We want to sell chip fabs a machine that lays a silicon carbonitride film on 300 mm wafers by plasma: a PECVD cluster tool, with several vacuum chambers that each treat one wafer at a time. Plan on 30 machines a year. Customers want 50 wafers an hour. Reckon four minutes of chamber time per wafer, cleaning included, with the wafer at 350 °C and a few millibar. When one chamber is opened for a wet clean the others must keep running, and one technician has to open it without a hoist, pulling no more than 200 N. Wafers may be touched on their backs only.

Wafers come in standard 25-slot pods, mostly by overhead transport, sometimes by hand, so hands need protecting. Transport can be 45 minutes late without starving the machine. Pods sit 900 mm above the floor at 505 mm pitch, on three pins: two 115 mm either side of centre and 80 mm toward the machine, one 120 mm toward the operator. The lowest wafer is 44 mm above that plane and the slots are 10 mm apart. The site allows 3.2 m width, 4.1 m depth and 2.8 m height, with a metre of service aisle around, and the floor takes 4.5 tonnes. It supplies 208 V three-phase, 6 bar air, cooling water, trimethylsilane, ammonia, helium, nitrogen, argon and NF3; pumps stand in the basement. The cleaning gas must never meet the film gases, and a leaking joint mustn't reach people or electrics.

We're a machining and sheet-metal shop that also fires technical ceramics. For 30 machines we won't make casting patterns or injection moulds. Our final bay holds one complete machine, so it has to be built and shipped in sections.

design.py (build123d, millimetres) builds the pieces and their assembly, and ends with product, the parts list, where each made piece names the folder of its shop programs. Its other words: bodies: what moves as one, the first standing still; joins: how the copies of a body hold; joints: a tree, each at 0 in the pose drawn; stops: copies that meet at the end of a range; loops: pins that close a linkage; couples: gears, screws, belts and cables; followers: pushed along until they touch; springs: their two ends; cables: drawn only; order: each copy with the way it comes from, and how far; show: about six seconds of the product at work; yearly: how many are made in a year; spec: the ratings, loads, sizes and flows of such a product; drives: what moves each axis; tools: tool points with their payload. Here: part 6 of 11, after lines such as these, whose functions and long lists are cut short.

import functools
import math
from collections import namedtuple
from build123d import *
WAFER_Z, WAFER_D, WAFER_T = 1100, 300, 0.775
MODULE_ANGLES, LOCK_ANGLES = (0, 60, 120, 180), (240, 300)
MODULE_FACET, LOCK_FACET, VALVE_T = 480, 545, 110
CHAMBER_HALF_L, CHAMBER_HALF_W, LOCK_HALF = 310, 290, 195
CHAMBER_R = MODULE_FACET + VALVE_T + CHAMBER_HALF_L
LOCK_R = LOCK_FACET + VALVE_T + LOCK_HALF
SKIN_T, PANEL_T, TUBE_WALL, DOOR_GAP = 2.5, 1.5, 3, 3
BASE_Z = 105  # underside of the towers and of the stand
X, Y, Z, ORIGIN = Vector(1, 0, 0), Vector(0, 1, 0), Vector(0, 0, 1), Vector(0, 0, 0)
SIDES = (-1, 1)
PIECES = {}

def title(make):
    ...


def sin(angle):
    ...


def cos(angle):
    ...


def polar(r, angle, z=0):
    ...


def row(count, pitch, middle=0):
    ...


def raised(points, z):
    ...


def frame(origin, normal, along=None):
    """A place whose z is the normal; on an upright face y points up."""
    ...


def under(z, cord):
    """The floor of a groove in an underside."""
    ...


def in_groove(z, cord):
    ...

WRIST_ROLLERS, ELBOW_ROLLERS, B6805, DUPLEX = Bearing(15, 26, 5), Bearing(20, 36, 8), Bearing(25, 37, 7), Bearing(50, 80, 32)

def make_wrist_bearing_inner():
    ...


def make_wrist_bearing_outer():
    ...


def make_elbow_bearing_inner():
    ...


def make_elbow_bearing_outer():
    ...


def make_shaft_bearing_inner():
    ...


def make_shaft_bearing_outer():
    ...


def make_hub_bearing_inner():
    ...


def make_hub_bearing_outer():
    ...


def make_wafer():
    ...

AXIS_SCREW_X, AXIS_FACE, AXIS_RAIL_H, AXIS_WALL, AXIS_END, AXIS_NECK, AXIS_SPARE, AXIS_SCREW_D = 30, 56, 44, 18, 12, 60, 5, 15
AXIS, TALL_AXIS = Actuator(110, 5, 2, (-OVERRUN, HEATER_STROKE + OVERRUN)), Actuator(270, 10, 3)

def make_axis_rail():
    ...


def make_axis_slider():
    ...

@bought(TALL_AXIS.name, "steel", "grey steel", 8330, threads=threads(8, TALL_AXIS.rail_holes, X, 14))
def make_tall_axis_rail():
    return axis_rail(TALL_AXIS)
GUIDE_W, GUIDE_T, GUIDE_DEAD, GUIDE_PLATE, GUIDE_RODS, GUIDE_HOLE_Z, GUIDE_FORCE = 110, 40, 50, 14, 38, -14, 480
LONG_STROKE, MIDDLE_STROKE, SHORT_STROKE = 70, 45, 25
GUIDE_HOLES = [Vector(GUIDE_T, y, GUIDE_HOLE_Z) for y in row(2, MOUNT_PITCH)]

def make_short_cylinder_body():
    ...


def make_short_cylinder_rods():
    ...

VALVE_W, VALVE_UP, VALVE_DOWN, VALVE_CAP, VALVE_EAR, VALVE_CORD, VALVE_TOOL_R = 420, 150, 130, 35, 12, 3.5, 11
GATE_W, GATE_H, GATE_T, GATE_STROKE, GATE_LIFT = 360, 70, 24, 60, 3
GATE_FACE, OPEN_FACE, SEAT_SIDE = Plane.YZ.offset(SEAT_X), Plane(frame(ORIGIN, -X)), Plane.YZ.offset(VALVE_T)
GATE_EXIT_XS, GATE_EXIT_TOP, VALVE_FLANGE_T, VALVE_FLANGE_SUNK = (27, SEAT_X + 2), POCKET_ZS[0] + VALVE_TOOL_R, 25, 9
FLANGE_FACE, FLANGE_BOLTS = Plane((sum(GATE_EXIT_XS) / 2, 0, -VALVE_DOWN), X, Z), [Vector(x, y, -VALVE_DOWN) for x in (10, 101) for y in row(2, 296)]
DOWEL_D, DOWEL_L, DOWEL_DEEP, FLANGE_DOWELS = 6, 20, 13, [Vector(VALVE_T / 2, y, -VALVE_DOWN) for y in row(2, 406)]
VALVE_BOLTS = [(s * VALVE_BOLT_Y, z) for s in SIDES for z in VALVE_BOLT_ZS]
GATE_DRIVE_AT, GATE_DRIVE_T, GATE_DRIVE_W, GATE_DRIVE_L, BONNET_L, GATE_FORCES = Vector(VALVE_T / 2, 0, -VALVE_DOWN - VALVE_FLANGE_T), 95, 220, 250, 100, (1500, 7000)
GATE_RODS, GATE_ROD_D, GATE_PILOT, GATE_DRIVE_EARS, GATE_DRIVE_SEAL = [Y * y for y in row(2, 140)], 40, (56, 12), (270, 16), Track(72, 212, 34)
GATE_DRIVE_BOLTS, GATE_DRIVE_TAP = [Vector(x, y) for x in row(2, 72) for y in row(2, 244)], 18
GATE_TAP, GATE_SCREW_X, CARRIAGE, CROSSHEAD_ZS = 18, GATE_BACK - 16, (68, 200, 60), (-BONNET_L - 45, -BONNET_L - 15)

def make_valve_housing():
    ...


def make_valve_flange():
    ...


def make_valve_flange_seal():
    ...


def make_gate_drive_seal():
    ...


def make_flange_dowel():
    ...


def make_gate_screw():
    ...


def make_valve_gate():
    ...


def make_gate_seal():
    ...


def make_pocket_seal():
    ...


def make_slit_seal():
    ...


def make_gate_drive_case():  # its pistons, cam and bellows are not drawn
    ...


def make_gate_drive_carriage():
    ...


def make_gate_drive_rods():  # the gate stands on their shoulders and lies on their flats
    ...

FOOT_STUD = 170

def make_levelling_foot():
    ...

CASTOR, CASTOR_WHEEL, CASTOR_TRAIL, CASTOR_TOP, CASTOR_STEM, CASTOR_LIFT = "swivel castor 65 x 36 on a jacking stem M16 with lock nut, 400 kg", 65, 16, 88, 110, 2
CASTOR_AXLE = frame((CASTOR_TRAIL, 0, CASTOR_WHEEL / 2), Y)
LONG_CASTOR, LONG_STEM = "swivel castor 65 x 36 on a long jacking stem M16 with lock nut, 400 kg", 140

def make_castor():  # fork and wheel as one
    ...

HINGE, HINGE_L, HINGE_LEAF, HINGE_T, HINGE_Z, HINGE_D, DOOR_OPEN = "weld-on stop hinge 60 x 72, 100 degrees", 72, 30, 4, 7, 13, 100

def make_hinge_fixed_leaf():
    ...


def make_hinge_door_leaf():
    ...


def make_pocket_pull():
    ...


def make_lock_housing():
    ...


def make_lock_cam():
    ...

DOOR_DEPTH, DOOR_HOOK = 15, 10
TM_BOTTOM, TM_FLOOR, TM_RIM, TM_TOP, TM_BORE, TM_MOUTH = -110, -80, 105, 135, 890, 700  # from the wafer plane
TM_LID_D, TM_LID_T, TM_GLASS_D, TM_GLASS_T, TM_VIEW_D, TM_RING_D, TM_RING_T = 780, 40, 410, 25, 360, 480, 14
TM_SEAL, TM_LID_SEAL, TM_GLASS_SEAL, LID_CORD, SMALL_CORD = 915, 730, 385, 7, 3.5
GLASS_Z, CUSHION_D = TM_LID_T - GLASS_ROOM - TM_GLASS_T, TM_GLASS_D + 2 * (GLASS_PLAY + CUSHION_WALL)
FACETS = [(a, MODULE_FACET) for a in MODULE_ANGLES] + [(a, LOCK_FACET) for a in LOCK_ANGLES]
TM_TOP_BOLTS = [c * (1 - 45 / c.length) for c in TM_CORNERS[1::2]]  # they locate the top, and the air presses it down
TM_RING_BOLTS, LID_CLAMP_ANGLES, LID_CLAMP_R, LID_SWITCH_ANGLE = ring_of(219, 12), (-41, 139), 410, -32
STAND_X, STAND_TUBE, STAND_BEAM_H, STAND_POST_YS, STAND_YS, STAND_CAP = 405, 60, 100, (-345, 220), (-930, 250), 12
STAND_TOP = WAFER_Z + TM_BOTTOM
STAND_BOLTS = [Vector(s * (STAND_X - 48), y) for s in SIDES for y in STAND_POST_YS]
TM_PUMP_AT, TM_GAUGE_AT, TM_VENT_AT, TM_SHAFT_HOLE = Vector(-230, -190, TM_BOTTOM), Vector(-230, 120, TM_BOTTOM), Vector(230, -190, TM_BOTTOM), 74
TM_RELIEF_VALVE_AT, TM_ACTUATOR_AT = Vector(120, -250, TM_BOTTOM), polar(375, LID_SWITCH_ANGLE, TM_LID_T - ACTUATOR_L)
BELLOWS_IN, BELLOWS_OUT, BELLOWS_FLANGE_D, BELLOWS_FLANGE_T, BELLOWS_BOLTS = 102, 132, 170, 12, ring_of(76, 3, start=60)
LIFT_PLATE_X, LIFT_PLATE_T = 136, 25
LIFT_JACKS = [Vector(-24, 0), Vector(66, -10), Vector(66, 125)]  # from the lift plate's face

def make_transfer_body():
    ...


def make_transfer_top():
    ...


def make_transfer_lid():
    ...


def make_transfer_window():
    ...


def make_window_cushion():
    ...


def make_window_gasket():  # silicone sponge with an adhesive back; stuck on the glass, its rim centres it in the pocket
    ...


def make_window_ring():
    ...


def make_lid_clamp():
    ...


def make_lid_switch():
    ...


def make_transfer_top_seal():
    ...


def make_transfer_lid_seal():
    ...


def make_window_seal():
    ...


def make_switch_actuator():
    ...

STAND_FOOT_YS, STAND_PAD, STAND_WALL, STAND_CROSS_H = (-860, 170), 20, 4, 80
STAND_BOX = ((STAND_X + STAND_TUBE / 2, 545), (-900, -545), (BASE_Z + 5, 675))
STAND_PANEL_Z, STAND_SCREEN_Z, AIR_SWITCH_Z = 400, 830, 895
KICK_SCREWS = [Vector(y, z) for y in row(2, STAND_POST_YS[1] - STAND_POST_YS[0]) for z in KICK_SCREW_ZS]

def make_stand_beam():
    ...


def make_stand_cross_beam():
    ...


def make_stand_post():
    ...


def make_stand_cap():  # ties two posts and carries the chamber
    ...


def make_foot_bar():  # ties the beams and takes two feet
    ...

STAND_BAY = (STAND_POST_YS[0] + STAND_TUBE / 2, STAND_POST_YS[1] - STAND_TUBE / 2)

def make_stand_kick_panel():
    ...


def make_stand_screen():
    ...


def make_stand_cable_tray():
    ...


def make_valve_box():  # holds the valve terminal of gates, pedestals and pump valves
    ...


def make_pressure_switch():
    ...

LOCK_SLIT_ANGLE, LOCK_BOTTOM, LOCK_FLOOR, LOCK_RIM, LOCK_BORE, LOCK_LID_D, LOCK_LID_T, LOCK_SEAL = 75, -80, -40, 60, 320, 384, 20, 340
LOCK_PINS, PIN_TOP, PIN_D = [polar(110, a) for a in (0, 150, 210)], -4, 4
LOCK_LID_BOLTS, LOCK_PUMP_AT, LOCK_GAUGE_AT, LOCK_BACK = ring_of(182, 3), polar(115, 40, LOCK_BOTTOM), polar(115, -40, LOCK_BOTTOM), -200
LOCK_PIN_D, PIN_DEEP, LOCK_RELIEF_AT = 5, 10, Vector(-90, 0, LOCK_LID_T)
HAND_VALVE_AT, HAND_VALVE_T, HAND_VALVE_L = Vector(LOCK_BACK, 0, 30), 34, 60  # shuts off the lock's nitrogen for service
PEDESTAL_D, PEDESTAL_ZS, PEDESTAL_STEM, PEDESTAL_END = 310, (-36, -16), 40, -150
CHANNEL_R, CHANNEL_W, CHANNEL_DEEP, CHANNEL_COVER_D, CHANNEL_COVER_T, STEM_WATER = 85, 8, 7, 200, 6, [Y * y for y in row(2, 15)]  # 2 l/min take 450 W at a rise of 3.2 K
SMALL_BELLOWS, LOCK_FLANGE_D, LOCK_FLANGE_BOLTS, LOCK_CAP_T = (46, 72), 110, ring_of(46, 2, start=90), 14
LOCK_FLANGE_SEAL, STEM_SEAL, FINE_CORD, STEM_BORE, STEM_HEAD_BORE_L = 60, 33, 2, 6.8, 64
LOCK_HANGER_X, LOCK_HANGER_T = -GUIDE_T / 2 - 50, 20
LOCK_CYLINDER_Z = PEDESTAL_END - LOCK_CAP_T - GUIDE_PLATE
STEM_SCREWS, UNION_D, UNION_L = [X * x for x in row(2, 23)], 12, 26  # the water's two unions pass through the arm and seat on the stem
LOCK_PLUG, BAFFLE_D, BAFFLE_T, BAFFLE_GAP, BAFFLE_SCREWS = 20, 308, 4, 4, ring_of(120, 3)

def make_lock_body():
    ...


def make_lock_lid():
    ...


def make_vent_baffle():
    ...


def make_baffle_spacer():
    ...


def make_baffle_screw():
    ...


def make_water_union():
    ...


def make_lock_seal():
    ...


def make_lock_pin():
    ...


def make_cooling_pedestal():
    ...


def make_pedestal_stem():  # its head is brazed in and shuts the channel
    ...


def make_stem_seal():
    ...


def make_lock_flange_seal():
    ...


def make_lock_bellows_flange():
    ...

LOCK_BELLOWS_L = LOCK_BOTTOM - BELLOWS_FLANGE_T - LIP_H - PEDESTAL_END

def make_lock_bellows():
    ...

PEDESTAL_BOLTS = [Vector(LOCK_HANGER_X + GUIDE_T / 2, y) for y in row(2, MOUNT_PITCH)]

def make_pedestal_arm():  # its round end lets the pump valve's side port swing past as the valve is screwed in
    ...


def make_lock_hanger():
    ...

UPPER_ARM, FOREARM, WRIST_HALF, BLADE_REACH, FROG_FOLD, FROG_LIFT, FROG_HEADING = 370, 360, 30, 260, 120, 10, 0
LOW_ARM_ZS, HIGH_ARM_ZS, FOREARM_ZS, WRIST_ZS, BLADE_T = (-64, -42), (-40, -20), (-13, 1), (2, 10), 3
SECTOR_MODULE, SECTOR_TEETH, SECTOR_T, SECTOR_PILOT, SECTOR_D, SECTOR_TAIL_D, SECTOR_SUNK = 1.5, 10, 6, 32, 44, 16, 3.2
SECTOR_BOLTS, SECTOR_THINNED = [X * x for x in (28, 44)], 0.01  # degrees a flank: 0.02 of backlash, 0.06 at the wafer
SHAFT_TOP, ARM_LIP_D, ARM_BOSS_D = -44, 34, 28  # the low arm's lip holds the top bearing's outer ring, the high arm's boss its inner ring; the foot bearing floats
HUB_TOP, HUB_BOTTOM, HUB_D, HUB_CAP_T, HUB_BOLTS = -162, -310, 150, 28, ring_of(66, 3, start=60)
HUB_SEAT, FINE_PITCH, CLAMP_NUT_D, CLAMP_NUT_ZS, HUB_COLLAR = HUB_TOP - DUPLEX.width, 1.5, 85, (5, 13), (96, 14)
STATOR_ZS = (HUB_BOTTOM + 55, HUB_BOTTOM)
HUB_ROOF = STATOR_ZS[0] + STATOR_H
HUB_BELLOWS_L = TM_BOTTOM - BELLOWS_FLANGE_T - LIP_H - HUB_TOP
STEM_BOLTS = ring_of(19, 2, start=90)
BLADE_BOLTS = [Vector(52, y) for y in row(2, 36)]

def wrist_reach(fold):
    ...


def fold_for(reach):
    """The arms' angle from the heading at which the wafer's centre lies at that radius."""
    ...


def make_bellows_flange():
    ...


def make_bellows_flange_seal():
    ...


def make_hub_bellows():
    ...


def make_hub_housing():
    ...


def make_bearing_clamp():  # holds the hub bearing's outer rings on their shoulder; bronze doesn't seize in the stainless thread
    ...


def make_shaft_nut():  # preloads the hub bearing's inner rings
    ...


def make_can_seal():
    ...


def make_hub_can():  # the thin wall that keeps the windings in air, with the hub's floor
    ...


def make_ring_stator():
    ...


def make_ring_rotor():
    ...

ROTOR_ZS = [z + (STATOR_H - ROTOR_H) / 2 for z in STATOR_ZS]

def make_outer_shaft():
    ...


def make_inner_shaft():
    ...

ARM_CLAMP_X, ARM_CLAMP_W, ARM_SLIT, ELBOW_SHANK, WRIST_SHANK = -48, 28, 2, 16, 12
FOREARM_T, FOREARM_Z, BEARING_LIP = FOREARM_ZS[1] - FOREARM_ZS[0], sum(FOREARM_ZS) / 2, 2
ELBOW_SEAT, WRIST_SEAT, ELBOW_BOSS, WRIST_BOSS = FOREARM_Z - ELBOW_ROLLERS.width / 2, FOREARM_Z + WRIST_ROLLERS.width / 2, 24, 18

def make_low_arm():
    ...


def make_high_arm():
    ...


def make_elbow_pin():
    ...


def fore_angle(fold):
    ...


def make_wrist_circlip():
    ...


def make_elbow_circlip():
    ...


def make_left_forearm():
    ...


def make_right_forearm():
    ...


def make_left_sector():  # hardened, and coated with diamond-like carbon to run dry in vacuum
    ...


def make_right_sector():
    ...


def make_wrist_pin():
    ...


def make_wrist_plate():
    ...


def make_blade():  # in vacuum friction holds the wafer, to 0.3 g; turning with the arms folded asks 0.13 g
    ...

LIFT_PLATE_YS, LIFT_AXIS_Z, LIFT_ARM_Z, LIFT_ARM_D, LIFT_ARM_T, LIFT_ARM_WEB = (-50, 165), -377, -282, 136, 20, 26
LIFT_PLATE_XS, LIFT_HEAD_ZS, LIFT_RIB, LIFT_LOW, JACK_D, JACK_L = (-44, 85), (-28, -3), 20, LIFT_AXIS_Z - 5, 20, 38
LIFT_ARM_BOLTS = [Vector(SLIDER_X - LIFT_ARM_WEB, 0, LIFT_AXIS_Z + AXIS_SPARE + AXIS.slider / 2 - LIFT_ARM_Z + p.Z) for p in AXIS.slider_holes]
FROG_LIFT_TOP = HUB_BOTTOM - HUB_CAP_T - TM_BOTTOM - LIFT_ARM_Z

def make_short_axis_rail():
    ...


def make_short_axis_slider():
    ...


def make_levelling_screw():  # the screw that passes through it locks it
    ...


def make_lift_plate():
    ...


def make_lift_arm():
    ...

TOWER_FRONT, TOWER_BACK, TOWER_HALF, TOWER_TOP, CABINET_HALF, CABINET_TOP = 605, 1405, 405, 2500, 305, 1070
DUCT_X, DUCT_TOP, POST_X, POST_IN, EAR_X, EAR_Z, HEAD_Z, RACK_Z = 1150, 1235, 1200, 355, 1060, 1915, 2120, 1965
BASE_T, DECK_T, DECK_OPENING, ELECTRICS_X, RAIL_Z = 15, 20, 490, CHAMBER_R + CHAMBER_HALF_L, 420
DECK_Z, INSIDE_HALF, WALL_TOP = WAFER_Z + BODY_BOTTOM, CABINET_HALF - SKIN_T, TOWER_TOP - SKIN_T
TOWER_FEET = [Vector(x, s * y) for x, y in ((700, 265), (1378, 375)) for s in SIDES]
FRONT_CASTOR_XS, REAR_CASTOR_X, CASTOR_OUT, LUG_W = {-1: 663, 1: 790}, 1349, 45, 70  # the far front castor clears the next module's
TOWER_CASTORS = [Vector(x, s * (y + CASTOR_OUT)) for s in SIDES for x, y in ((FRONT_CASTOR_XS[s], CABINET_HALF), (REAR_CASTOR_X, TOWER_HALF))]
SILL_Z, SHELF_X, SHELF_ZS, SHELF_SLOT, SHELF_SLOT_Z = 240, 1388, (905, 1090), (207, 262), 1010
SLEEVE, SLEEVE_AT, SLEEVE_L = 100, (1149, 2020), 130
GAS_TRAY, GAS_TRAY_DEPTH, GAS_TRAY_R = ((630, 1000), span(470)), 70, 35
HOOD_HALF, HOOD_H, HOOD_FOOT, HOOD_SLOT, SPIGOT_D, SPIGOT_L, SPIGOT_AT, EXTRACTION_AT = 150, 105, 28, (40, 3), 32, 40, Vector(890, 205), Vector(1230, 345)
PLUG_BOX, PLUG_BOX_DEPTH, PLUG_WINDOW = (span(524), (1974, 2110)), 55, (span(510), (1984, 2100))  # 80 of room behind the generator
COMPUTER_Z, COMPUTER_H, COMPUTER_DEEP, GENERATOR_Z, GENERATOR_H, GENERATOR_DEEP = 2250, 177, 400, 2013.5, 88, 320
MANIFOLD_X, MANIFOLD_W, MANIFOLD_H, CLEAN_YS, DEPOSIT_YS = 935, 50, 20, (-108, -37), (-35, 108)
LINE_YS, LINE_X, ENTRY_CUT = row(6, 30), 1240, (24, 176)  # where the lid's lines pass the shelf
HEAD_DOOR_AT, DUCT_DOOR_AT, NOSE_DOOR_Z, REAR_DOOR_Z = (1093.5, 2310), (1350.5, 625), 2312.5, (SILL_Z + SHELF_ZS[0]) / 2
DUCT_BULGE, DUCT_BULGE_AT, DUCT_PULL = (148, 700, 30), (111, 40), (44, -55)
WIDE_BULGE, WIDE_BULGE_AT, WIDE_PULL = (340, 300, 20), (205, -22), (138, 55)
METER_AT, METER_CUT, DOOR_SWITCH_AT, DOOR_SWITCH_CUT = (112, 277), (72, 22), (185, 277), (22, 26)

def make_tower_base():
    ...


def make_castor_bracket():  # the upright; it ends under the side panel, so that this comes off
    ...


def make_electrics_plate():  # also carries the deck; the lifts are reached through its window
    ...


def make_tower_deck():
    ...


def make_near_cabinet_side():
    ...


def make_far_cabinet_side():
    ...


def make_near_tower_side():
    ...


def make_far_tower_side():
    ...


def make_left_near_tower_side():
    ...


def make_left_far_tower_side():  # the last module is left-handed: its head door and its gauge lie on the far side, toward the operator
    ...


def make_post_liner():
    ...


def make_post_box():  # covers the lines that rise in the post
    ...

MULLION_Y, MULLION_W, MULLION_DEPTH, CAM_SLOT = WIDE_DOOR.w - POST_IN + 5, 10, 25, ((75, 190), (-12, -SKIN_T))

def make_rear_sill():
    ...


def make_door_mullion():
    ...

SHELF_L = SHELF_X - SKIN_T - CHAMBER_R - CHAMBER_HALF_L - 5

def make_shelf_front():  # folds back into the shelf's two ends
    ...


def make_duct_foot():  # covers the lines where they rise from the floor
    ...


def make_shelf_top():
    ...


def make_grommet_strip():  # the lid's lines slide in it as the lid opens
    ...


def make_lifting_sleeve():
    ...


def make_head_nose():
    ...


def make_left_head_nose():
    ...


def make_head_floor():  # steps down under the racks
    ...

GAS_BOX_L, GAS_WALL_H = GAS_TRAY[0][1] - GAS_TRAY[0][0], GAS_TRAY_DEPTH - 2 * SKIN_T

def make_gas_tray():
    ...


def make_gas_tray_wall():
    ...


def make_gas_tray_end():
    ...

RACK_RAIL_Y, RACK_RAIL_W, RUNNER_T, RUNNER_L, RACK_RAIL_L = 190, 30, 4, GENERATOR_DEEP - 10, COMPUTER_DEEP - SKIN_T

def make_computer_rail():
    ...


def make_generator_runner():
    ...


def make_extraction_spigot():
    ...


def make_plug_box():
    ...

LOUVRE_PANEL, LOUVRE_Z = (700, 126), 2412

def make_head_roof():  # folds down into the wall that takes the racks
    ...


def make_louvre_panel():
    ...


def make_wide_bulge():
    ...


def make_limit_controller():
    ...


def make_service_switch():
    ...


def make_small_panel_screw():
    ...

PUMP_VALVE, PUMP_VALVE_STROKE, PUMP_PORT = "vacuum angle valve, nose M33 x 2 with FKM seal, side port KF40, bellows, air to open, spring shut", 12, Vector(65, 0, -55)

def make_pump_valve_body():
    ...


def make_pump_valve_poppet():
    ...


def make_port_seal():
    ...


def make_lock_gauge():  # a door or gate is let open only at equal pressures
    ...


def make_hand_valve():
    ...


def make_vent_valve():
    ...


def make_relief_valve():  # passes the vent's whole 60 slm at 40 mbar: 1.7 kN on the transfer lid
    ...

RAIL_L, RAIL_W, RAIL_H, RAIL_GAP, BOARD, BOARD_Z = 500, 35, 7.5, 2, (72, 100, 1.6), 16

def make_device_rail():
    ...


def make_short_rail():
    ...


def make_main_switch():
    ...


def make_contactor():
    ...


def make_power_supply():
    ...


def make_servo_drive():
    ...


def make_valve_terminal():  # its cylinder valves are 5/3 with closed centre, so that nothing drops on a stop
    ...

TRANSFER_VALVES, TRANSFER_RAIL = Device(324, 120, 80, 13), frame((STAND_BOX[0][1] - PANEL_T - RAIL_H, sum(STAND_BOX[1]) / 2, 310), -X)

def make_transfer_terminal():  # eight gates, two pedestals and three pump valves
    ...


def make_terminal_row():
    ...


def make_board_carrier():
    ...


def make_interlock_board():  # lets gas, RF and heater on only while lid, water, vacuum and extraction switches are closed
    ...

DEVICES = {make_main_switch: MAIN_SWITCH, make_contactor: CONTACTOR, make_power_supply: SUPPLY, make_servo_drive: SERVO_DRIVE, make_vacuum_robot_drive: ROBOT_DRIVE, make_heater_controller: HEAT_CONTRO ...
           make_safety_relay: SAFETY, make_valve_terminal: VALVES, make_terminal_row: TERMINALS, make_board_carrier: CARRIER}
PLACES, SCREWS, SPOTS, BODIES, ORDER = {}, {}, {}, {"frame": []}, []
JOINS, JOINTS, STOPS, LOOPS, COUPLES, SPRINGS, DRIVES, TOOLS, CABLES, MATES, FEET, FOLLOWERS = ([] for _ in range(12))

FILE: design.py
class Unit:
    """A module or sub-assembly that is built aside, in coordinates of its own."""

    def __init__(self, name, place=Location(), body="frame", steps=None):
        self.name, self.place, self.body, self.steps = name, place, body, [] if steps is None else steps

    def at(self, point):
        return [round(v, 3) for v in (self.place * Pos(point)).position]

    def way(self, vector):
        return [round(v, 6) for v in (self.place * Pos(vector)).position - self.place.position]

    def view(self, place=Location(), body=None):
        """The same unit, in other coordinates or on another body."""
        return Unit(self.name, self.place * place, body or self.body, self.steps)

    def aside(self, name, place=Location(), body=None):
        return Unit(f"{self.name} {name}", self.place * place, body or self.body)

    def copy(self, make, place=Location(), body=None):
        name = make if isinstance(make, str) else title(make)
        PLACES.setdefault(name, []).append(self.place * place)
        BODIES.setdefault(body or self.body, []).append(copy := f"{name}-{len(PLACES[name])}")
        return copy

    def step(self, copies, way=Z, travel=300, **more):
        if isinstance(way, list):
            more["path"] = [self.way(move) for move in way]
        elif self.steps and "in_place" not in more:
            more.update({"from": self.way(way), "travel": travel})
        self.steps.append({"put": copies, **more})

    def fit(self, make, place=Location(), way=Z, travel=300, body=None, **joins):
        """One copy in a step of its own; the keywords name its joins, as weld=[copies]."""
        self.step([copy := self.copy(make, place, body)], way, travel)
        self.join(copy, **joins)
        return copy

    def join(self, copy, **joins):
        JOINS.extend([copy, other, how] for how, others in joins.items() for other in ([others] if isinstance(others, str) else others))

    def put(self, unit, way=Z, travel=300, **more):
        ORDER.append({"group": unit.name, "steps": unit.steps})
        self.step(["@" + unit.name], way, travel, **more)

    def screws(self, d, length, points, out, body=None, then=()):
        """Cap screws whose heads bear at the points and look along out."""
        SCREWS[name := f"Screw M{d}x{length}"] = (d, length)
        PIECES[name] = {"bought": f"ISO4762 M{d}x{length}"}
        self.step(copies := [self.copy(name, frame(p, out), body) for p in points], [out * (length + 1), *then] if then else out, length + 2)
        return copies

    def joint(self, name, kind, on, at, axis, limits=None, stops=(), **more):
        """A joint that moves the body of the same name."""
        JOINTS.append({"name": name, "type": kind, "on": on, "moves": name, "at": self.at(at), "axis": self.way(axis), **({"range": list(limits)} if limits else {}), **more})
        STOPS.extend({"joint": name, "at": end, "between": list(pair)} for end, pair in zip(limits or (), stops))

    def drive(self, joint, by, rated, speed, peak=None, brake=False):
        DRIVES.append({"joint": joint, "by": list(by), "rated": rated, "peak": peak or rated, "speed": speed, "brake": brake})

    def bearing(self, rings, place, bodies, way=Z, travel=60):
        # Seats are k5 and K6, drawn at the nominal size; all bearings run on vacuum grease
        self.step(pair := [self.copy(make, place, body) for make, body in zip(rings, bodies)], way, travel)
        return pair

    def bellows(self, make, place, length, bodies, way=Z, travel=300, **joins):
        copy = self.fit(make, place, way, travel, bodies[1], **joins)
        SPRINGS.append({"copy": copy, "from": [bodies[0], self.at(place.position)], "to": [bodies[1], self.at((place * Pos(Z=length)).position)]})
        return copy

    def actuator(self, name, size, makes, place, start, limits, speed, way):
        """A ball screw actuator whose slider stands start above its lowest place."""
        own, z = self.view(place), AXIS_SPARE + size.slider / 2 + start
        self.step(parts := [own.copy(makes[0]), own.copy(makes[1], Pos(Z=z), name)], way)
        own.joint(name, "slide", self.body, (AXIS_SCREW_X, 0, z), Z, limits)
        self.drive(name, parts, size.force, speed, 3 * size.force, True)

    def cylinder(self, name, makes, place, stroke, way, travel=300, out=False, **more):
        own = self.view(place)
        self.step(parts := [own.copy(makes[0]), own.copy(makes[1], Pos(Z=stroke * out), name)], way, travel)
        own.joint(name, "slide", self.body, (GUIDE_T / 2, 0, 0), Z, (-stroke, 0) if out else (0, stroke), **more)
        self.drive(name, parts, GUIDE_FORCE, 100)

    def slit_valve(self, name, place, door=False):
        """On a face that lies on x = 0. A door turns its pocket to the room, so that the air presses its gate shut."""
        own = self.aside(name, place * Pos(X=VALVE_T) * Rot(Z=180) if door else place)
        own.fit(make_valve_housing)
        drive, press = own.aside("drive"), name + " press"
        flange, under_flange = drive.fit(make_valve_flange), drive.view(Pos(GATE_DRIVE_AT))
        for p in FLANGE_DOWELS:
            drive.fit(make_flange_dowel, Pos(p - Z * DOWEL_L / 2), Z, 20, press=flange)
        actuator = under_flange.aside("actuator")
        actuator.step(parts := [actuator.copy(make, body=body) for make, body in ((make_gate_drive_case, None), (make_gate_drive_carriage, name), (make_gate_drive_rods, press))])
        actuator.fit(make_gate_drive_seal, in_groove(0, VALVE_CORD), Z, 200)
        drive.put(actuator, -Z, 200)
        under_flange.screws(8, 30, raised(GATE_DRIVE_BOLTS, -GATE_DRIVE_EARS[1]), -Z)
        if not door:
            drive.fit(make_valve_flange_seal, Location(FLANGE_FACE) * in_groove(0, VALVE_CORD), Z, 200)
        gate = own.aside("plate", body=press)
        plate = gate.fit(make_valve_gate)
        gate.fit(make_gate_seal, Location(GATE_FACE) * in_groove(0, VALVE_CORD), X, 20, glue=plate)  # bonded, so that its straight runs stay in when the gate opens
        drive.put(gate, X, 40)
        drive.step([drive.copy(make_gate_screw, frame(p + X * GATE_SCREW_X, -X), press) for p in GATE_RODS], -X, 40)
        own.put(drive, -Z, 180)  # it goes in with the gate drawn back
        own.screws(8, 30, raised(FLANGE_BOLTS, GATE_DRIVE_AT.Z + VALVE_FLANGE_SUNK), -Z)
        for make, face in ((make_slit_seal, SEAT_SIDE), (make_pocket_seal, OPEN_FACE))[:1 if door else 2]:
            own.fit(make, Location(face) * in_groove(0, VALVE_CORD), face.z_dir, 20)
        self.view(place).put(own, X)
        guide = GATE_DRIVE_AT + Z * sum(CROSSHEAD_ZS) / 2
        own.joint(name, "slide", self.body, guide, -Z, (0, GATE_STROKE), after={press: GATE_LIFT})
        own.joint(press, "slide", name, guide, -X, (0, GATE_LIFT))
        for joint, by, force, speed in zip((name, press), (parts[:2], parts[1:]), GATE_FORCES, (100, 20)):
            self.drive(joint, by, force, speed, brake=True)
        self.view(place).valve_screws(False)
        SPOTS[name] = self.view(place)

    def valve_screws(self, outer):
        for s in SIDES:
            self.screws(8, 25, [(VALVE_T - VALVE_EAR if outer else VALVE_EAR, y, z) for y, z in VALVE_BOLTS if y * s > 0], -X if outer else X, then=[Y * 30 * s])

    def fitting(self, make, place, way=Z, travel=100):
        """A gauge or valve that is screwed into a vacuum wall over its O-ring."""
        own = self.aside(f"fitting {len(PLACES.get(title(make_port_seal), [])) + 1}", place)
        own.fit(make)
        own.fit(make_port_seal, in_groove(under(0, FINE_CORD), FINE_CORD), -Z, 20)
        self.put(own, way, travel)

    def foot(self, point):
        FEET.append(self.fit(make_levelling_foot, Pos(point), -Z, FOOT_STUD))

    def castor(self, place, makes=(make_castor,)):
        """Castors are jacked clear of the floor once the feet are set."""
        own = self.view(place * Pos(Z=CASTOR_LIFT))
        own.step([own.copy(make, at) for make, at in zip(makes, (Location(), CASTOR_AXLE))], -Z, LONG_STEM + 20)

    def devices(self, rail, first, special):
        """Clips the electrics onto a rail, from its right end. Gives their places along it."""
        x, spots = RAIL_L / 2, {}
        for make in (first, make_terminal_row, make_valve_terminal, special, make_servo_drive, make_power_supply, make_contactor, make_main_switch):
            width = DEVICES[make].width
            spots[make], x = x - width / 2, x - width - RAIL_GAP
            device = self.fit(make, Pos(X=spots[make]), [Z * 20, X * -200, Z * 400] if x > -20 else Z, 400, snap=rail)
            if make is make_board_carrier:
                self.fit(make_interlock_board, Pos(spots[make], 0, BOARD_Z), Z, 400, snap=device)
        return spots

    def line(self, d, finish, *points):
        """A cable, hose or pipe in straight runs with round bends. A body's name among the points holds for those that follow it."""
        body, stops = self.body, []
        for p in points:
            if isinstance(p, str):
                body = p
            else:
                stops.append((body, Vector(p)))
        through = []
        for k, ((first, a), (second, b)) in enumerate(zip(stops, stops[1:])):
            way = (b - a).normalized()
            bend = way * min(5 * d, 0.45 * (b - a).length)
            through += [[first, self.at(a + bend * (k > 0)), self.way(way)], [second, self.at(b - bend * (k < len(stops) - 2)), self.way(way)]]
        CABLES.append({"d": d, "finish": finish, "through": through})

    def door(self, name, make, size, place, wall, leaves=(make_hinge_fixed_leaf, make_hinge_door_leaf), latch=(make_lock_housing, make_lock_cam), dress=None, after={}):
        """Hangs a door in the wall; dress(unit, leaf) adds what the leaf carries."""
        name = f"{self.name} {name}"
        own, lock = Unit(name, self.place * place, name), Pos(size.lock) * Rot(Z=size.cam)
        leaf = own.fit(make)
        for y in size.hinges:
            own.step(hinge := [own.copy(leaves[0], Pos(Y=y), self.body), own.copy(leaves[1], Pos(Y=y))], Z, 60)
            JOINS.extend([[hinge[0], wall, "weld"], [hinge[1], leaf, "weld"]])
        if dress:
            dress(own, leaf)
        if size.pull:
            own.fit(make_pocket_pull, Pos(size.pull), Z, 60, snap=leaf)
        if size.actuator:
            own.fit(make_switch_actuator, frame((*size.actuator, -PANEL_T), -Z), -Z, 40, glue=leaf)
        own.fit(latch[0], Pos(size.lock), Z, 60, snap=leaf)
        own.fit(latch[1], lock, -Z, 20, name + " lock")
        ahead = polar(1, size.cam)  # the cam is hooked behind the wall, then the hinge side is swung in
        hook = {"at": own.at(Vector(size.lock) + ahead * size.edge - Z * SKIN_T), "axis": own.way(Z.cross(ahead)), "angle": DOOR_HOOK}
        self.view(place).put(own, [(Z * sin(DOOR_HOOK) - ahead * cos(DOOR_HOOK)) * 20, Z * 150], turn=hook)
        own.joint(name + " lock", "hinge", name, size.lock, -Z if size.cam < 0 else Z, (0, 90))
        own.joint(name, "hinge", self.body, (0, size.hinges[0], HINGE_Z), -Y, (0, size.swing), [hinge, hinge], after={name + " lock": 90, **after})
        return leaf


machine = Unit("machine", steps=ORDER)

# ---------------------------------------------------------------- Transfer section
WRIST_BEARING, ELBOW_BEARING = (make_wrist_bearing_inner, make_wrist_bearing_outer), (make_elbow_bearing_inner, make_elbow_bearing_outer)
SHAFT_BEARING, HUB_BEARING = (make_shaft_bearing_inner, make_shaft_bearing_outer), (make_hub_bearing_inner, make_hub_bearing_outer)
LOCK_PLACES = [Pos(polar(LOCK_R, angle)) * Rot(Z=-90 - s * LOCK_SLIT_ANGLE) for angle, s in zip(LOCK_ANGLES, SIDES)]


def build_stand(m):
    cross = m.fit(make_stand_cross_beam, frame((STAND_TUBE / 2 - STAND_X, STAND_POST_YS[0], BASE_Z + STAND_BEAM_H / 2), X))
    beams = [m.fit(make_stand_beam, frame((s * STAND_X, STAND_YS[0], BASE_Z + STAND_BEAM_H / 2), Y, X), X * s, weld=cross) for s in SIDES]
    for s, beam in zip(SIDES, beams):
        posts = [m.fit(make_stand_post, Pos(s * STAND_X, y, BASE_Z + STAND_BEAM_H), weld=beam) for y in STAND_POST_YS]
        m.fit(make_stand_cap, Pos(s * STAND_X, sum(STAND_POST_YS) / 2, STAND_TOP - STAND_CAP) * Rot(Z=90 - 90 * s), weld=posts)
    for y in STAND_FOOT_YS:
        m.fit(make_foot_bar, Pos(0, y, BASE_Z - STAND_PAD), -Z, weld=beams)
    for make, proud in ((make_stand_screen, 10), (make_stand_cable_tray, 20)):  # the left side stays open for service
        m.fit(make, frame((STAND_X + proud, sum(STAND_BAY) / 2, 0), X), X, weld=posts)
    kick = m.view(frame((STAND_X + STAND_TUBE / 2 + SKIN_T, sum(STAND_BAY) / 2, 0), X))
    kick.fit(make_stand_kick_panel, Location(), Z, 60)
    kick.step([kick.copy(make_small_panel_screw, Pos(p)) for p in KICK_SCREWS], Z, 20)
    m.fit(make_pressure_switch, frame((STAND_X + STAND_TUBE / 2, STAND_POST_YS[0], AIR_SWITCH_Z), X), X)
    box = m.fit(make_valve_box, frame((STAND_BOX[0][1], 0, 0), X), X, weld=beams[1])
    m.fit(make_transfer_terminal, TRANSFER_RAIL, -X, snap=m.fit(make_short_rail, TRANSFER_RAIL, -X, weld=box))
    for s in SIDES:
        for y in STAND_FOOT_YS:
            m.foot((s * STAND_X, y, 0))


def fit_vacuum_ports(m, name, pump, gauge, way=-Z):
    own = m.view(pump)
    own.step(parts := [own.copy(make_pump_valve_body), own.copy(make_pump_valve_poppet, body=name)], -Z, 100)
    own.joint(name, "slide", "frame", Z * -100, -Z, (0, PUMP_VALVE_STROKE))
    own.drive(name, parts, 600, 50)
    MATES.append([parts[0], "KF40 flange", own.at(PUMP_PORT), own.way(X)])
    m.fitting(make_lock_gauge, frame(gauge, -Z), way)


def fit_lift(m, name, start, limits, out=(), makes=(make_axis_rail, make_axis_slider)):
    """The lift plate and its actuator under a chamber, to which the lift arm is screwed."""
    m.actuator(name, AXIS, makes, Pos(LIFT_PLATE_X, 0, LIFT_AXIS_Z) * Rot(Z=180), start, limits, 50, [X * 10, Z * -30, Y * -700])
    m.screws(6, 35, [p + Z * (LIFT_ARM_Z + start) for p in LIFT_ARM_BOLTS], -X, name, [Y * -700] if out else ())
    own = m.aside("lift plate", Pos(X=LIFT_PLATE_X))
    own.fit(make_lift_plate)
    own.step([own.copy(make_levelling_screw, Pos(p)) for p in LIFT_JACKS], -Z, JACK_L)
    m.put(own, [X * 2, Z * -40, Y * -700])
    front, *rear = [p + Vector(LIFT_PLATE_X, 0, -JACK_L) for p in LIFT_JACKS]
    m.screws(10, 55, [front], -Z, then=[Y * -700])
    m.screws(10, 55, rear, -Z, then=[X * 30, *out])
    m.screws(8, 35, [(LIFT_PLATE_X + LIFT_PLATE_T, 0, LIFT_AXIS_Z + p.Z) for p in AXIS.rail_holes], X)


def build_vacuum_robot(m):
    lift, low, high = "vacuum lift", "low ring", "high ring"
    hub = m.aside("hub", body=lift)
    housing = hub.fit(make_hub_housing)
    bellows = hub.bellows(make_hub_bellows, Pos(Z=HUB_TOP), HUB_BELLOWS_L, (lift, "frame"))
    hub.fit(make_bellows_flange, Pos(Z=TM_BOTTOM), body="frame", weld=bellows)
    hub.fit(make_bellows_flange_seal, in_groove(TM_BOTTOM, SMALL_CORD), body="frame")
    inner, outer = hub.bearing(HUB_BEARING, Pos(Z=HUB_SEAT), (low, lift), Z, 120)
    hub.fit(make_bearing_clamp, Pos(Z=HUB_TOP), Z, 120)
    tube = hub.fit(make_outer_shaft, body=low, press=inner)
    hub.fit(make_shaft_nut, Pos(Z=HUB_SEAT), -Z, 150, low)
    hub.join(outer, press=housing)
    hub.fit(make_can_seal, Pos(Z=HUB_ROOF + 2), -Z, 150)
    motors = []
    for body, stator_z, rotor_z in zip((low, high), STATOR_ZS, ROTOR_ZS):
        shaft = tube if body == low else hub.fit(make_inner_shaft, way=-Z, travel=350, body=high)
        hub.step(motor := [hub.copy(make_ring_stator, Pos(Z=stator_z)), hub.copy(make_ring_rotor, Pos(Z=rotor_z), body)], -Z, 150)
        JOINS.extend([[motor[0], housing, "glue"], [motor[1], shaft, "glue"]])
        motors.append(motor)
    foot = hub.bearing(SHAFT_BEARING, Pos(Z=HUB_BOTTOM - B6805.width), (high, lift), -Z)
    hub.fit(make_hub_can, Pos(Z=HUB_BOTTOM), -Z, press=foot[1])
    hub.screws(6, 30, raised(HUB_BOLTS, HUB_BOTTOM - HUB_CAP_T + 10), -Z)
    top = hub.bearing(SHAFT_BEARING, Pos(Z=SHAFT_TOP - B6805.width), (high, low))
    hub.join(shaft, press=[foot[0], top[0]])
    hub.join(tube, press=top[1])
    m.put(hub, -Z)
    m.screws(6, 25, raised(BELLOWS_BOLTS, TM_BOTTOM - BELLOWS_FLANGE_T), -Z)
    m.fit(make_lift_arm, Pos(Z=HUB_BOTTOM - HUB_CAP_T), -Z, body=lift)
    m.screws(6, 30, raised(STEM_BOLTS, HUB_BOTTOM - HUB_CAP_T - LIFT_ARM_T), -Z, lift)
    fit_lift(m.view(Pos(Z=TM_BOTTOM)), lift, FROG_LIFT_TOP, (-FROG_LIFT, 0), makes=(make_short_axis_rail, make_short_axis_slider))

    m = m.view(Rot(Z=FROG_HEADING))
    wrist = X * wrist_reach(FROG_FOLD)
    hand = m.aside("hand", Pos(wrist), "wrist")
    plate = hand.fit(make_wrist_plate)
    sectors, elbows = [], []
    for s, ring, fore, make, zs, held in ((1, low, "left forearm", make_low_arm, LOW_ARM_ZS, tube), (-1, high, "right forearm", make_high_arm, HIGH_ARM_ZS, shaft)):
        limb, pivot = hand.aside(fore, body=fore), Y * s * WRIST_HALF
        along = limb.view(Pos(pivot) * Rot(Z=s * (180 - fore_angle(FROG_FOLD))))
        forearm = along.fit(make_left_forearm if s > 0 else make_right_forearm, Pos(Z=FOREARM_Z) * Rot(X=90 - 90 * s))
        sectors.append(along.fit(make_left_sector if s > 0 else make_right_sector, Pos(Z=FOREARM_ZS[0] + SECTOR_T / 2) * Rot(X=90 - 90 * s), -Z, 20))
        along.screws(3, 10, raised(SECTOR_BOLTS, FOREARM_ZS[1] - SECTOR_SUNK), Z)
        at_wrist = limb.bearing(WRIST_BEARING, Pos(pivot + Z * (WRIST_SEAT - WRIST_ROLLERS.width)), ("wrist", fore))
        at_elbow = limb.bearing(ELBOW_BEARING, Pos(polar(UPPER_ARM, s * FROG_FOLD, ELBOW_SEAT) - wrist), (ring, fore), -Z)
        limb.join(forearm, press=[at_wrist[1], at_elbow[1]])
        limb.fit(make_wrist_circlip, Pos(pivot + Z * WRIST_SEAT), Z, 20, snap=forearm)
        limb.fit(make_elbow_circlip, frame(polar(UPPER_ARM, s * FROG_FOLD, ELBOW_SEAT) - wrist, -Z), -Z, 20, snap=forearm)
        hand.put(limb, -Z)
        hand.fit(make_wrist_pin, frame(pivot + Z * WRIST_SEAT, -Z), -Z, press=[plate, at_wrist[0]])
        elbows.append((Rot(Z=s * FROG_FOLD), ring, make, zs, held, at_elbow[0]))
    blade = hand.fit(make_blade, Pos(Z=WRIST_ZS[0]), -Z)
    hand.screws(4, 10, raised(BLADE_BOLTS, WRIST_ZS[0] - BLADE_T), -Z)
    hand.fit(make_wafer, Pos(BLADE_REACH, 0, WRIST_ZS[0]), rests=blade)
    arms = m.aside("arms")  # the pins are pressed in on the bench; the whole arm set then drops onto its two shafts
    arms.put(hand)
    for turn, ring, make, _, held, bearing in elbows[::-1]:
        own = arms.view(turn, ring)
        arm = own.fit(make, way=-Z, clamp=held)
        own.fit(make_elbow_pin, Pos(UPPER_ARM, 0, ELBOW_SEAT), press=[arm, bearing])
    m.put(arms)
    for turn, ring, _, zs, *_ in elbows:
        m.view(turn, ring).screws(6, 25, [(ARM_CLAMP_X, ARM_CLAMP_W / 2, sum(zs) / 2)], Y, then=[X * -200, Z * 300])
    stroke = FROG_FOLD - fold_for(CHAMBER_R)
    m.joint(low, "hinge", lift, Z * HUB_TOP, Z, (-360, 360))
    m.joint(high, "hinge", low, Z * (SHAFT_TOP - B6805.width / 2), Z, (0, round(2 * stroke + 2)))
    m.joint("left forearm", "hinge", low, polar(UPPER_ARM, FROG_FOLD, FOREARM_Z), Z)
    m.joint("wrist", "hinge", "left forearm", wrist + Vector(0, WRIST_HALF, FOREARM_Z), Z)
    m.joint("right forearm", "hinge", "wrist", wrist + Vector(0, -WRIST_HALF, FOREARM_Z), Z)
    LOOPS.append({"between": ["right forearm", high], "at": m.at(polar(UPPER_ARM, -FROG_FOLD, FOREARM_Z)), "axis": [0, 0, 1]})
    COUPLES.append({"follows": "right forearm", "drive": "wrist", "ratio": 1, "between": sectors[::-1]})
    for joint, motor in zip((low, high), motors):
        m.drive(joint, motor, 3.7, 120, 12.7)
    TOOLS.append({"on": blade, "at": m.at(wrist + X * BLADE_REACH), "payload_kg": 0.13})


def build_lock(m, number):
    name = f"pedestal {number}"
    body = m.fit(make_lock_body)
    for p in LOCK_PINS:
        m.fit(make_lock_pin, Pos(p + Z * LOCK_FLOOR), press=body)
    plate = m.aside("pedestal", body=name)
    pedestal = plate.fit(make_cooling_pedestal)
    plate.fit(make_pedestal_stem, way=-Z, braze=pedestal)
    m.put(plate)
    m.fit(make_stem_seal, in_groove(under(PEDESTAL_END, FINE_CORD), FINE_CORD), -Z, body=name)
    lift = m.aside("lift", body=name)
    lift.fit(make_pedestal_arm, Pos(Z=PEDESTAL_END))
    bellows = lift.bellows(make_lock_bellows, Pos(Z=PEDESTAL_END), LOCK_BELLOWS_L, (name, "frame"))
    lift.fit(make_lock_bellows_flange, Pos(Z=LOCK_BOTTOM), body="frame", weld=bellows)
    lift.fit(make_lock_flange_seal, in_groove(LOCK_BOTTOM, SMALL_CORD), body="frame")
    lift.view(body="frame").cylinder(name, (make_short_cylinder_body, make_short_cylinder_rods), Pos(LOCK_HANGER_X, 0, LOCK_CYLINDER_Z), SHORT_STROKE, -Z)
    lift.screws(6, 25, raised(PEDESTAL_BOLTS, PEDESTAL_END), Z)
    m.put(lift, -Z)
    m.screws(6, 25, raised(LOCK_FLANGE_BOLTS, LOCK_BOTTOM - BELLOWS_FLANGE_T), -Z)
    m.screws(5, 25, raised(STEM_SCREWS, PEDESTAL_END - LOCK_CAP_T), -Z, name)
    m.step([m.copy(make_water_union, frame(p, -Z), name) for p in raised(STEM_WATER, PEDESTAL_END)], -Z, 40)
    m.fit(make_lock_hanger, Pos(LOCK_HANGER_X - LOCK_HANGER_T, 0, LOCK_BOTTOM), -X)
    m.screws(8, 30, [(LOCK_HANGER_X - LOCK_HANGER_T / 2, y, LOCK_BOTTOM - 15) for y in row(2, 60)], -Z, then=[X * -40])
    m.screws(6, 55, [p + Vector(LOCK_HANGER_X, 0, LOCK_CYLINDER_Z) for p in GUIDE_HOLES], X)
    m.fit(make_lock_seal, in_groove(LOCK_RIM, LID_CORD))
    lid, baffle = m.aside("lid", Pos(Z=LOCK_RIM)), -LOCK_PLUG - BAFFLE_GAP
    lid.fit(make_lock_lid)
    lid.step([lid.copy(make_baffle_spacer, Pos(p)) for p in raised(BAFFLE_SCREWS, baffle)], -Z, 20)
    lid.fit(make_vent_baffle, Pos(Z=baffle), -Z, 20)
    lid.step([lid.copy(make_baffle_screw, frame(p, -Z)) for p in raised(BAFFLE_SCREWS, baffle - BAFFLE_T)], -Z, 20)
    m.put(lid)
    m.screws(6, 30, raised(LOCK_LID_BOLTS, LOCK_RIM + LOCK_LID_T), Z)
    m.fitting(make_vent_valve, Pos(Z=LOCK_RIM + LOCK_LID_T))
    m.fitting(make_relief_valve, Pos(LOCK_RELIEF_AT + Z * LOCK_RIM))
    m.fit(make_hand_valve, frame(HAND_VALVE_AT, -X), -X, 30)
    fit_vacuum_ports(m, f"lock pump valve {number}", Pos(LOCK_PUMP_AT), LOCK_GAUGE_AT)
    TOOLS.append({"on": pedestal, "at": m.at(Z * PEDESTAL_ZS[1]), "payload_kg": 0.13})
    return body


def build_transfer(m):
    build_stand(m)
    m = m.view(Pos(Z=WAFER_Z))
    body = m.fit(make_transfer_body)
    m.screws(10, 30, raised(STAND_BOLTS, TM_BOTTOM - STAND_CAP), -Z)
    build_vacuum_robot(m)
    m.fit(make_transfer_top_seal, in_groove(TM_RIM, LID_CORD))
    m.fit(make_transfer_top)
    m.screws(10, 40, raised(TM_TOP_BOLTS, TM_TOP - 11), Z)
    m.fit(make_transfer_lid_seal, in_groove(TM_TOP, LID_CORD))
    lid = m.fit(make_transfer_lid, Pos(Z=TM_TOP))
    m.fit(make_switch_actuator, Pos(TM_ACTUATOR_AT + Z * TM_TOP), glue=lid)
    glass = TM_TOP + GLASS_Z
    m.fit(make_window_seal, in_groove(glass, LID_CORD))
    m.fit(make_window_cushion, Pos(Z=glass))
    pane = m.fit(make_transfer_window, Pos(Z=glass))
    m.fit(make_window_gasket, Pos(Z=glass + TM_GLASS_T), glue=pane)
    m.fit(make_window_ring, Pos(Z=TM_TOP + TM_LID_T))
    m.screws(6, 20, raised(TM_RING_BOLTS, TM_TOP + TM_LID_T + TM_RING_T - 6), Z)
    for a in LID_CLAMP_ANGLES:
        m.fit(make_lid_clamp, Rot(Z=a) * Pos(LID_CLAMP_R, 0, TM_TOP))
    m.screws(8, 55, [polar(LID_CLAMP_R, a, TM_TOP + TM_LID_T) for a in LID_CLAMP_ANGLES], Z)
    m.fit(make_lid_switch, Pos(polar(LID_CLAMP_R, LID_SWITCH_ANGLE, TM_TOP)))
    for k, (angle, reach) in enumerate(FACETS):
        m.slit_valve(f"gate {k + 1}", Rot(Z=angle) * Pos(X=reach))
    for k, (angle, place) in enumerate(zip(LOCK_ANGLES, LOCK_PLACES)):
        centre, lock = place.position, m.aside(f"lock {k + 1}", place)
        build_lock(lock, k + 1)
        m.put(lock, polar(1, angle))
        m.view(Rot(Z=angle) * Pos(X=LOCK_FACET)).valve_screws(True)
        m.slit_valve(f"lock door {k + 1}", Pos(centre) * Rot(Z=-90) * Pos(X=LOCK_HALF), door=True)
    fit_vacuum_ports(m, "transfer pump valve", Pos(TM_PUMP_AT) * Rot(Z=180), TM_GAUGE_AT, [Z * -450, Y * 900])
    m.fitting(make_vent_valve, frame(TM_VENT_AT, -Z), -Z)
    m.fitting(make_relief_valve, frame(TM_RELIEF_VALVE_AT, -Z), -Z)
    MATES.append([body, "slit 300", m.at(X * MODULE_FACET), m.way(X)])


build_transfer(machine)

# ---------------------------------------------------------------- Process modules
MODULE_RAIL, GAS_PANEL = frame((ELECTRICS_X + RAIL_H, 0, RAIL_Z), X), Pos(MANIFOLD_X, 0, HEAD_Z - GAS_TRAY_DEPTH + SKIN_T)


def fit_bulge(unit, leaf, make, size, at, pull=None):
    own = unit.view(Pos(*at, size[2]))
    bulge = own.fit(make, Location(), Z, 60, weld=leaf)
    if pull:
        own.fit(make_pocket_pull, Pos(pull), Z, 60, snap=bulge)


def dress_wide_door(unit, leaf):
    fit_bulge(unit, leaf, make_wide_bulge, WIDE_BULGE, WIDE_BULGE_AT, WIDE_PULL)
    unit.fit(make_limit_controller, Pos(METER_AT), Z, 80, snap=leaf)
    unit.fit(make_service_switch, Pos(DOOR_SWITCH_AT), Z, 60, snap=leaf)

def build_tower(m, left_hand):
    """Welds the tower. Gives the walls that take doors."""
    axis, walls, liners = X * CHAMBER_R, {}, []
    base = m.fit(make_tower_base, Pos(axis + Z * BASE_Z))
    plate = m.fit(make_electrics_plate, frame(X * ELECTRICS_X, X), weld=base)
    walls["rail"] = m.fit(make_device_rail, MODULE_RAIL, X, weld=plate)
    deck = m.fit(make_tower_deck, Pos(axis + Z * DECK_Z), weld=plate)
    tower_sides = (make_left_near_tower_side, make_left_far_tower_side) if left_hand else (make_near_tower_side, make_far_tower_side)
    for s, cabinet, side in zip(SIDES, (make_near_cabinet_side, make_far_cabinet_side), tower_sides):
        out = Y * s
        low = m.fit(cabinet, frame(out * CABINET_HALF, out), out, weld=[base, deck])
        walls[s] = m.fit(side, frame(out * TOWER_HALF, out), out, weld=[base, low])
        for p, wall in zip([p for p in TOWER_CASTORS if p.Y * s > 0], (low, walls[s])):
            m.fit(make_castor_bracket, frame(p - out * (CASTOR_OUT - BASE_T) + Z * (BASE_Z + BASE_T), out), out, 100, weld=[base, wall])
        liners.append(m.fit(make_post_liner, Pos(POST_X, s * POST_IN, (RACK_Z + SHELF_ZS[0]) / 2) * Rot(X=90 - 90 * s), Z, 1700, weld=walls[s]))
    sides = [walls[s] for s in SIDES]
    sill = m.fit(make_rear_sill, frame(X * TOWER_BACK, X), X, weld=[base, *sides])
    floor = m.fit(make_head_floor, Pos(axis + Z * HEAD_Z), Z, 600, weld=sides + liners)
    for s in SIDES:
        m.fit(make_lifting_sleeve, frame((SLEEVE_AT[0], s * TOWER_HALF, SLEEVE_AT[1]), Y * -s), Y * s, weld=walls[s])
    own = m.aside("gas tray", Pos(sum(GAS_TRAY[0]) / 2, 0, HEAD_Z - GAS_TRAY_DEPTH + SKIN_T))
    bottom = own.fit(make_gas_tray)
    rim = own.fit(make_gas_tray_wall, weld=[bottom, floor])
    own.fit(make_gas_tray_end, frame(X * GAS_BOX_L / 2, X), X, 20, weld=[bottom, rim, floor])
    m.put(own, -Z, 100)
    rails = []
    for s in SIDES:
        m.fit(make_generator_runner, Pos(TOWER_BACK - GENERATOR_DEEP / 2, s * RACK_RAIL_Y, RACK_Z + SKIN_T + RUNNER_T), Z, 600, weld=floor)
        rails.append(m.fit(make_computer_rail, frame((TOWER_BACK - SKIN_T - RACK_RAIL_L / 2, s * (RACK_RAIL_Y - RACK_RAIL_W / 2), 0), Y * -s), Z, 600, weld=floor))
    m.fit(make_plug_box, frame(X * (EAR_X - PLUG_BOX_DEPTH), -X), [X * -2, Z * -200], weld=floor)
    m.fit(make_extraction_spigot, Pos(SPIGOT_AT + Z * HEAD_Z), weld=floor)
    walls["nose"] = m.fit(make_left_head_nose if left_hand else make_head_nose, Pos(axis + Z * HEAD_Z), -X, 600, weld=[floor, *sides])
    roof = m.fit(make_head_roof, Pos(axis + Z * TOWER_TOP), Z, 600, weld=[walls["nose"], floor, *sides, *rails])
    m.fit(make_louvre_panel, frame((TOWER_BACK + PANEL_T, 0, LOUVRE_Z), X), X, weld=roof)
    shelf = m.fit(make_shelf_front, frame(X * SHELF_X, X), X, weld=liners)
    m.fit(make_door_mullion, frame((TOWER_BACK, MULLION_Y, REAR_DOOR_Z), X), X, weld=[sill, shelf])
    top = m.fit(make_shelf_top, Pos(X=SHELF_X - SKIN_T - SHELF_L / 2), [Z * 200, X * 400], weld=shelf)
    m.fit(make_grommet_strip, Pos(LINE_X, 0, SHELF_ZS[1]), [Z * 200, X * 400], snap=top)
    m.fit(make_post_box, frame((POST_X + 75, CABINET_HALF, 0), -Y), -Y, 100, weld=liners[1])
    m.fit(make_duct_foot, frame(Y * -(TOWER_HALF + DUCT_BULGE[2]), -Y), -Y, 100, weld=walls[-1])
    for p in TOWER_CASTORS:
        m.castor(Pos(p))
    for p in TOWER_FEET:
        m.foot(p)
    return walls
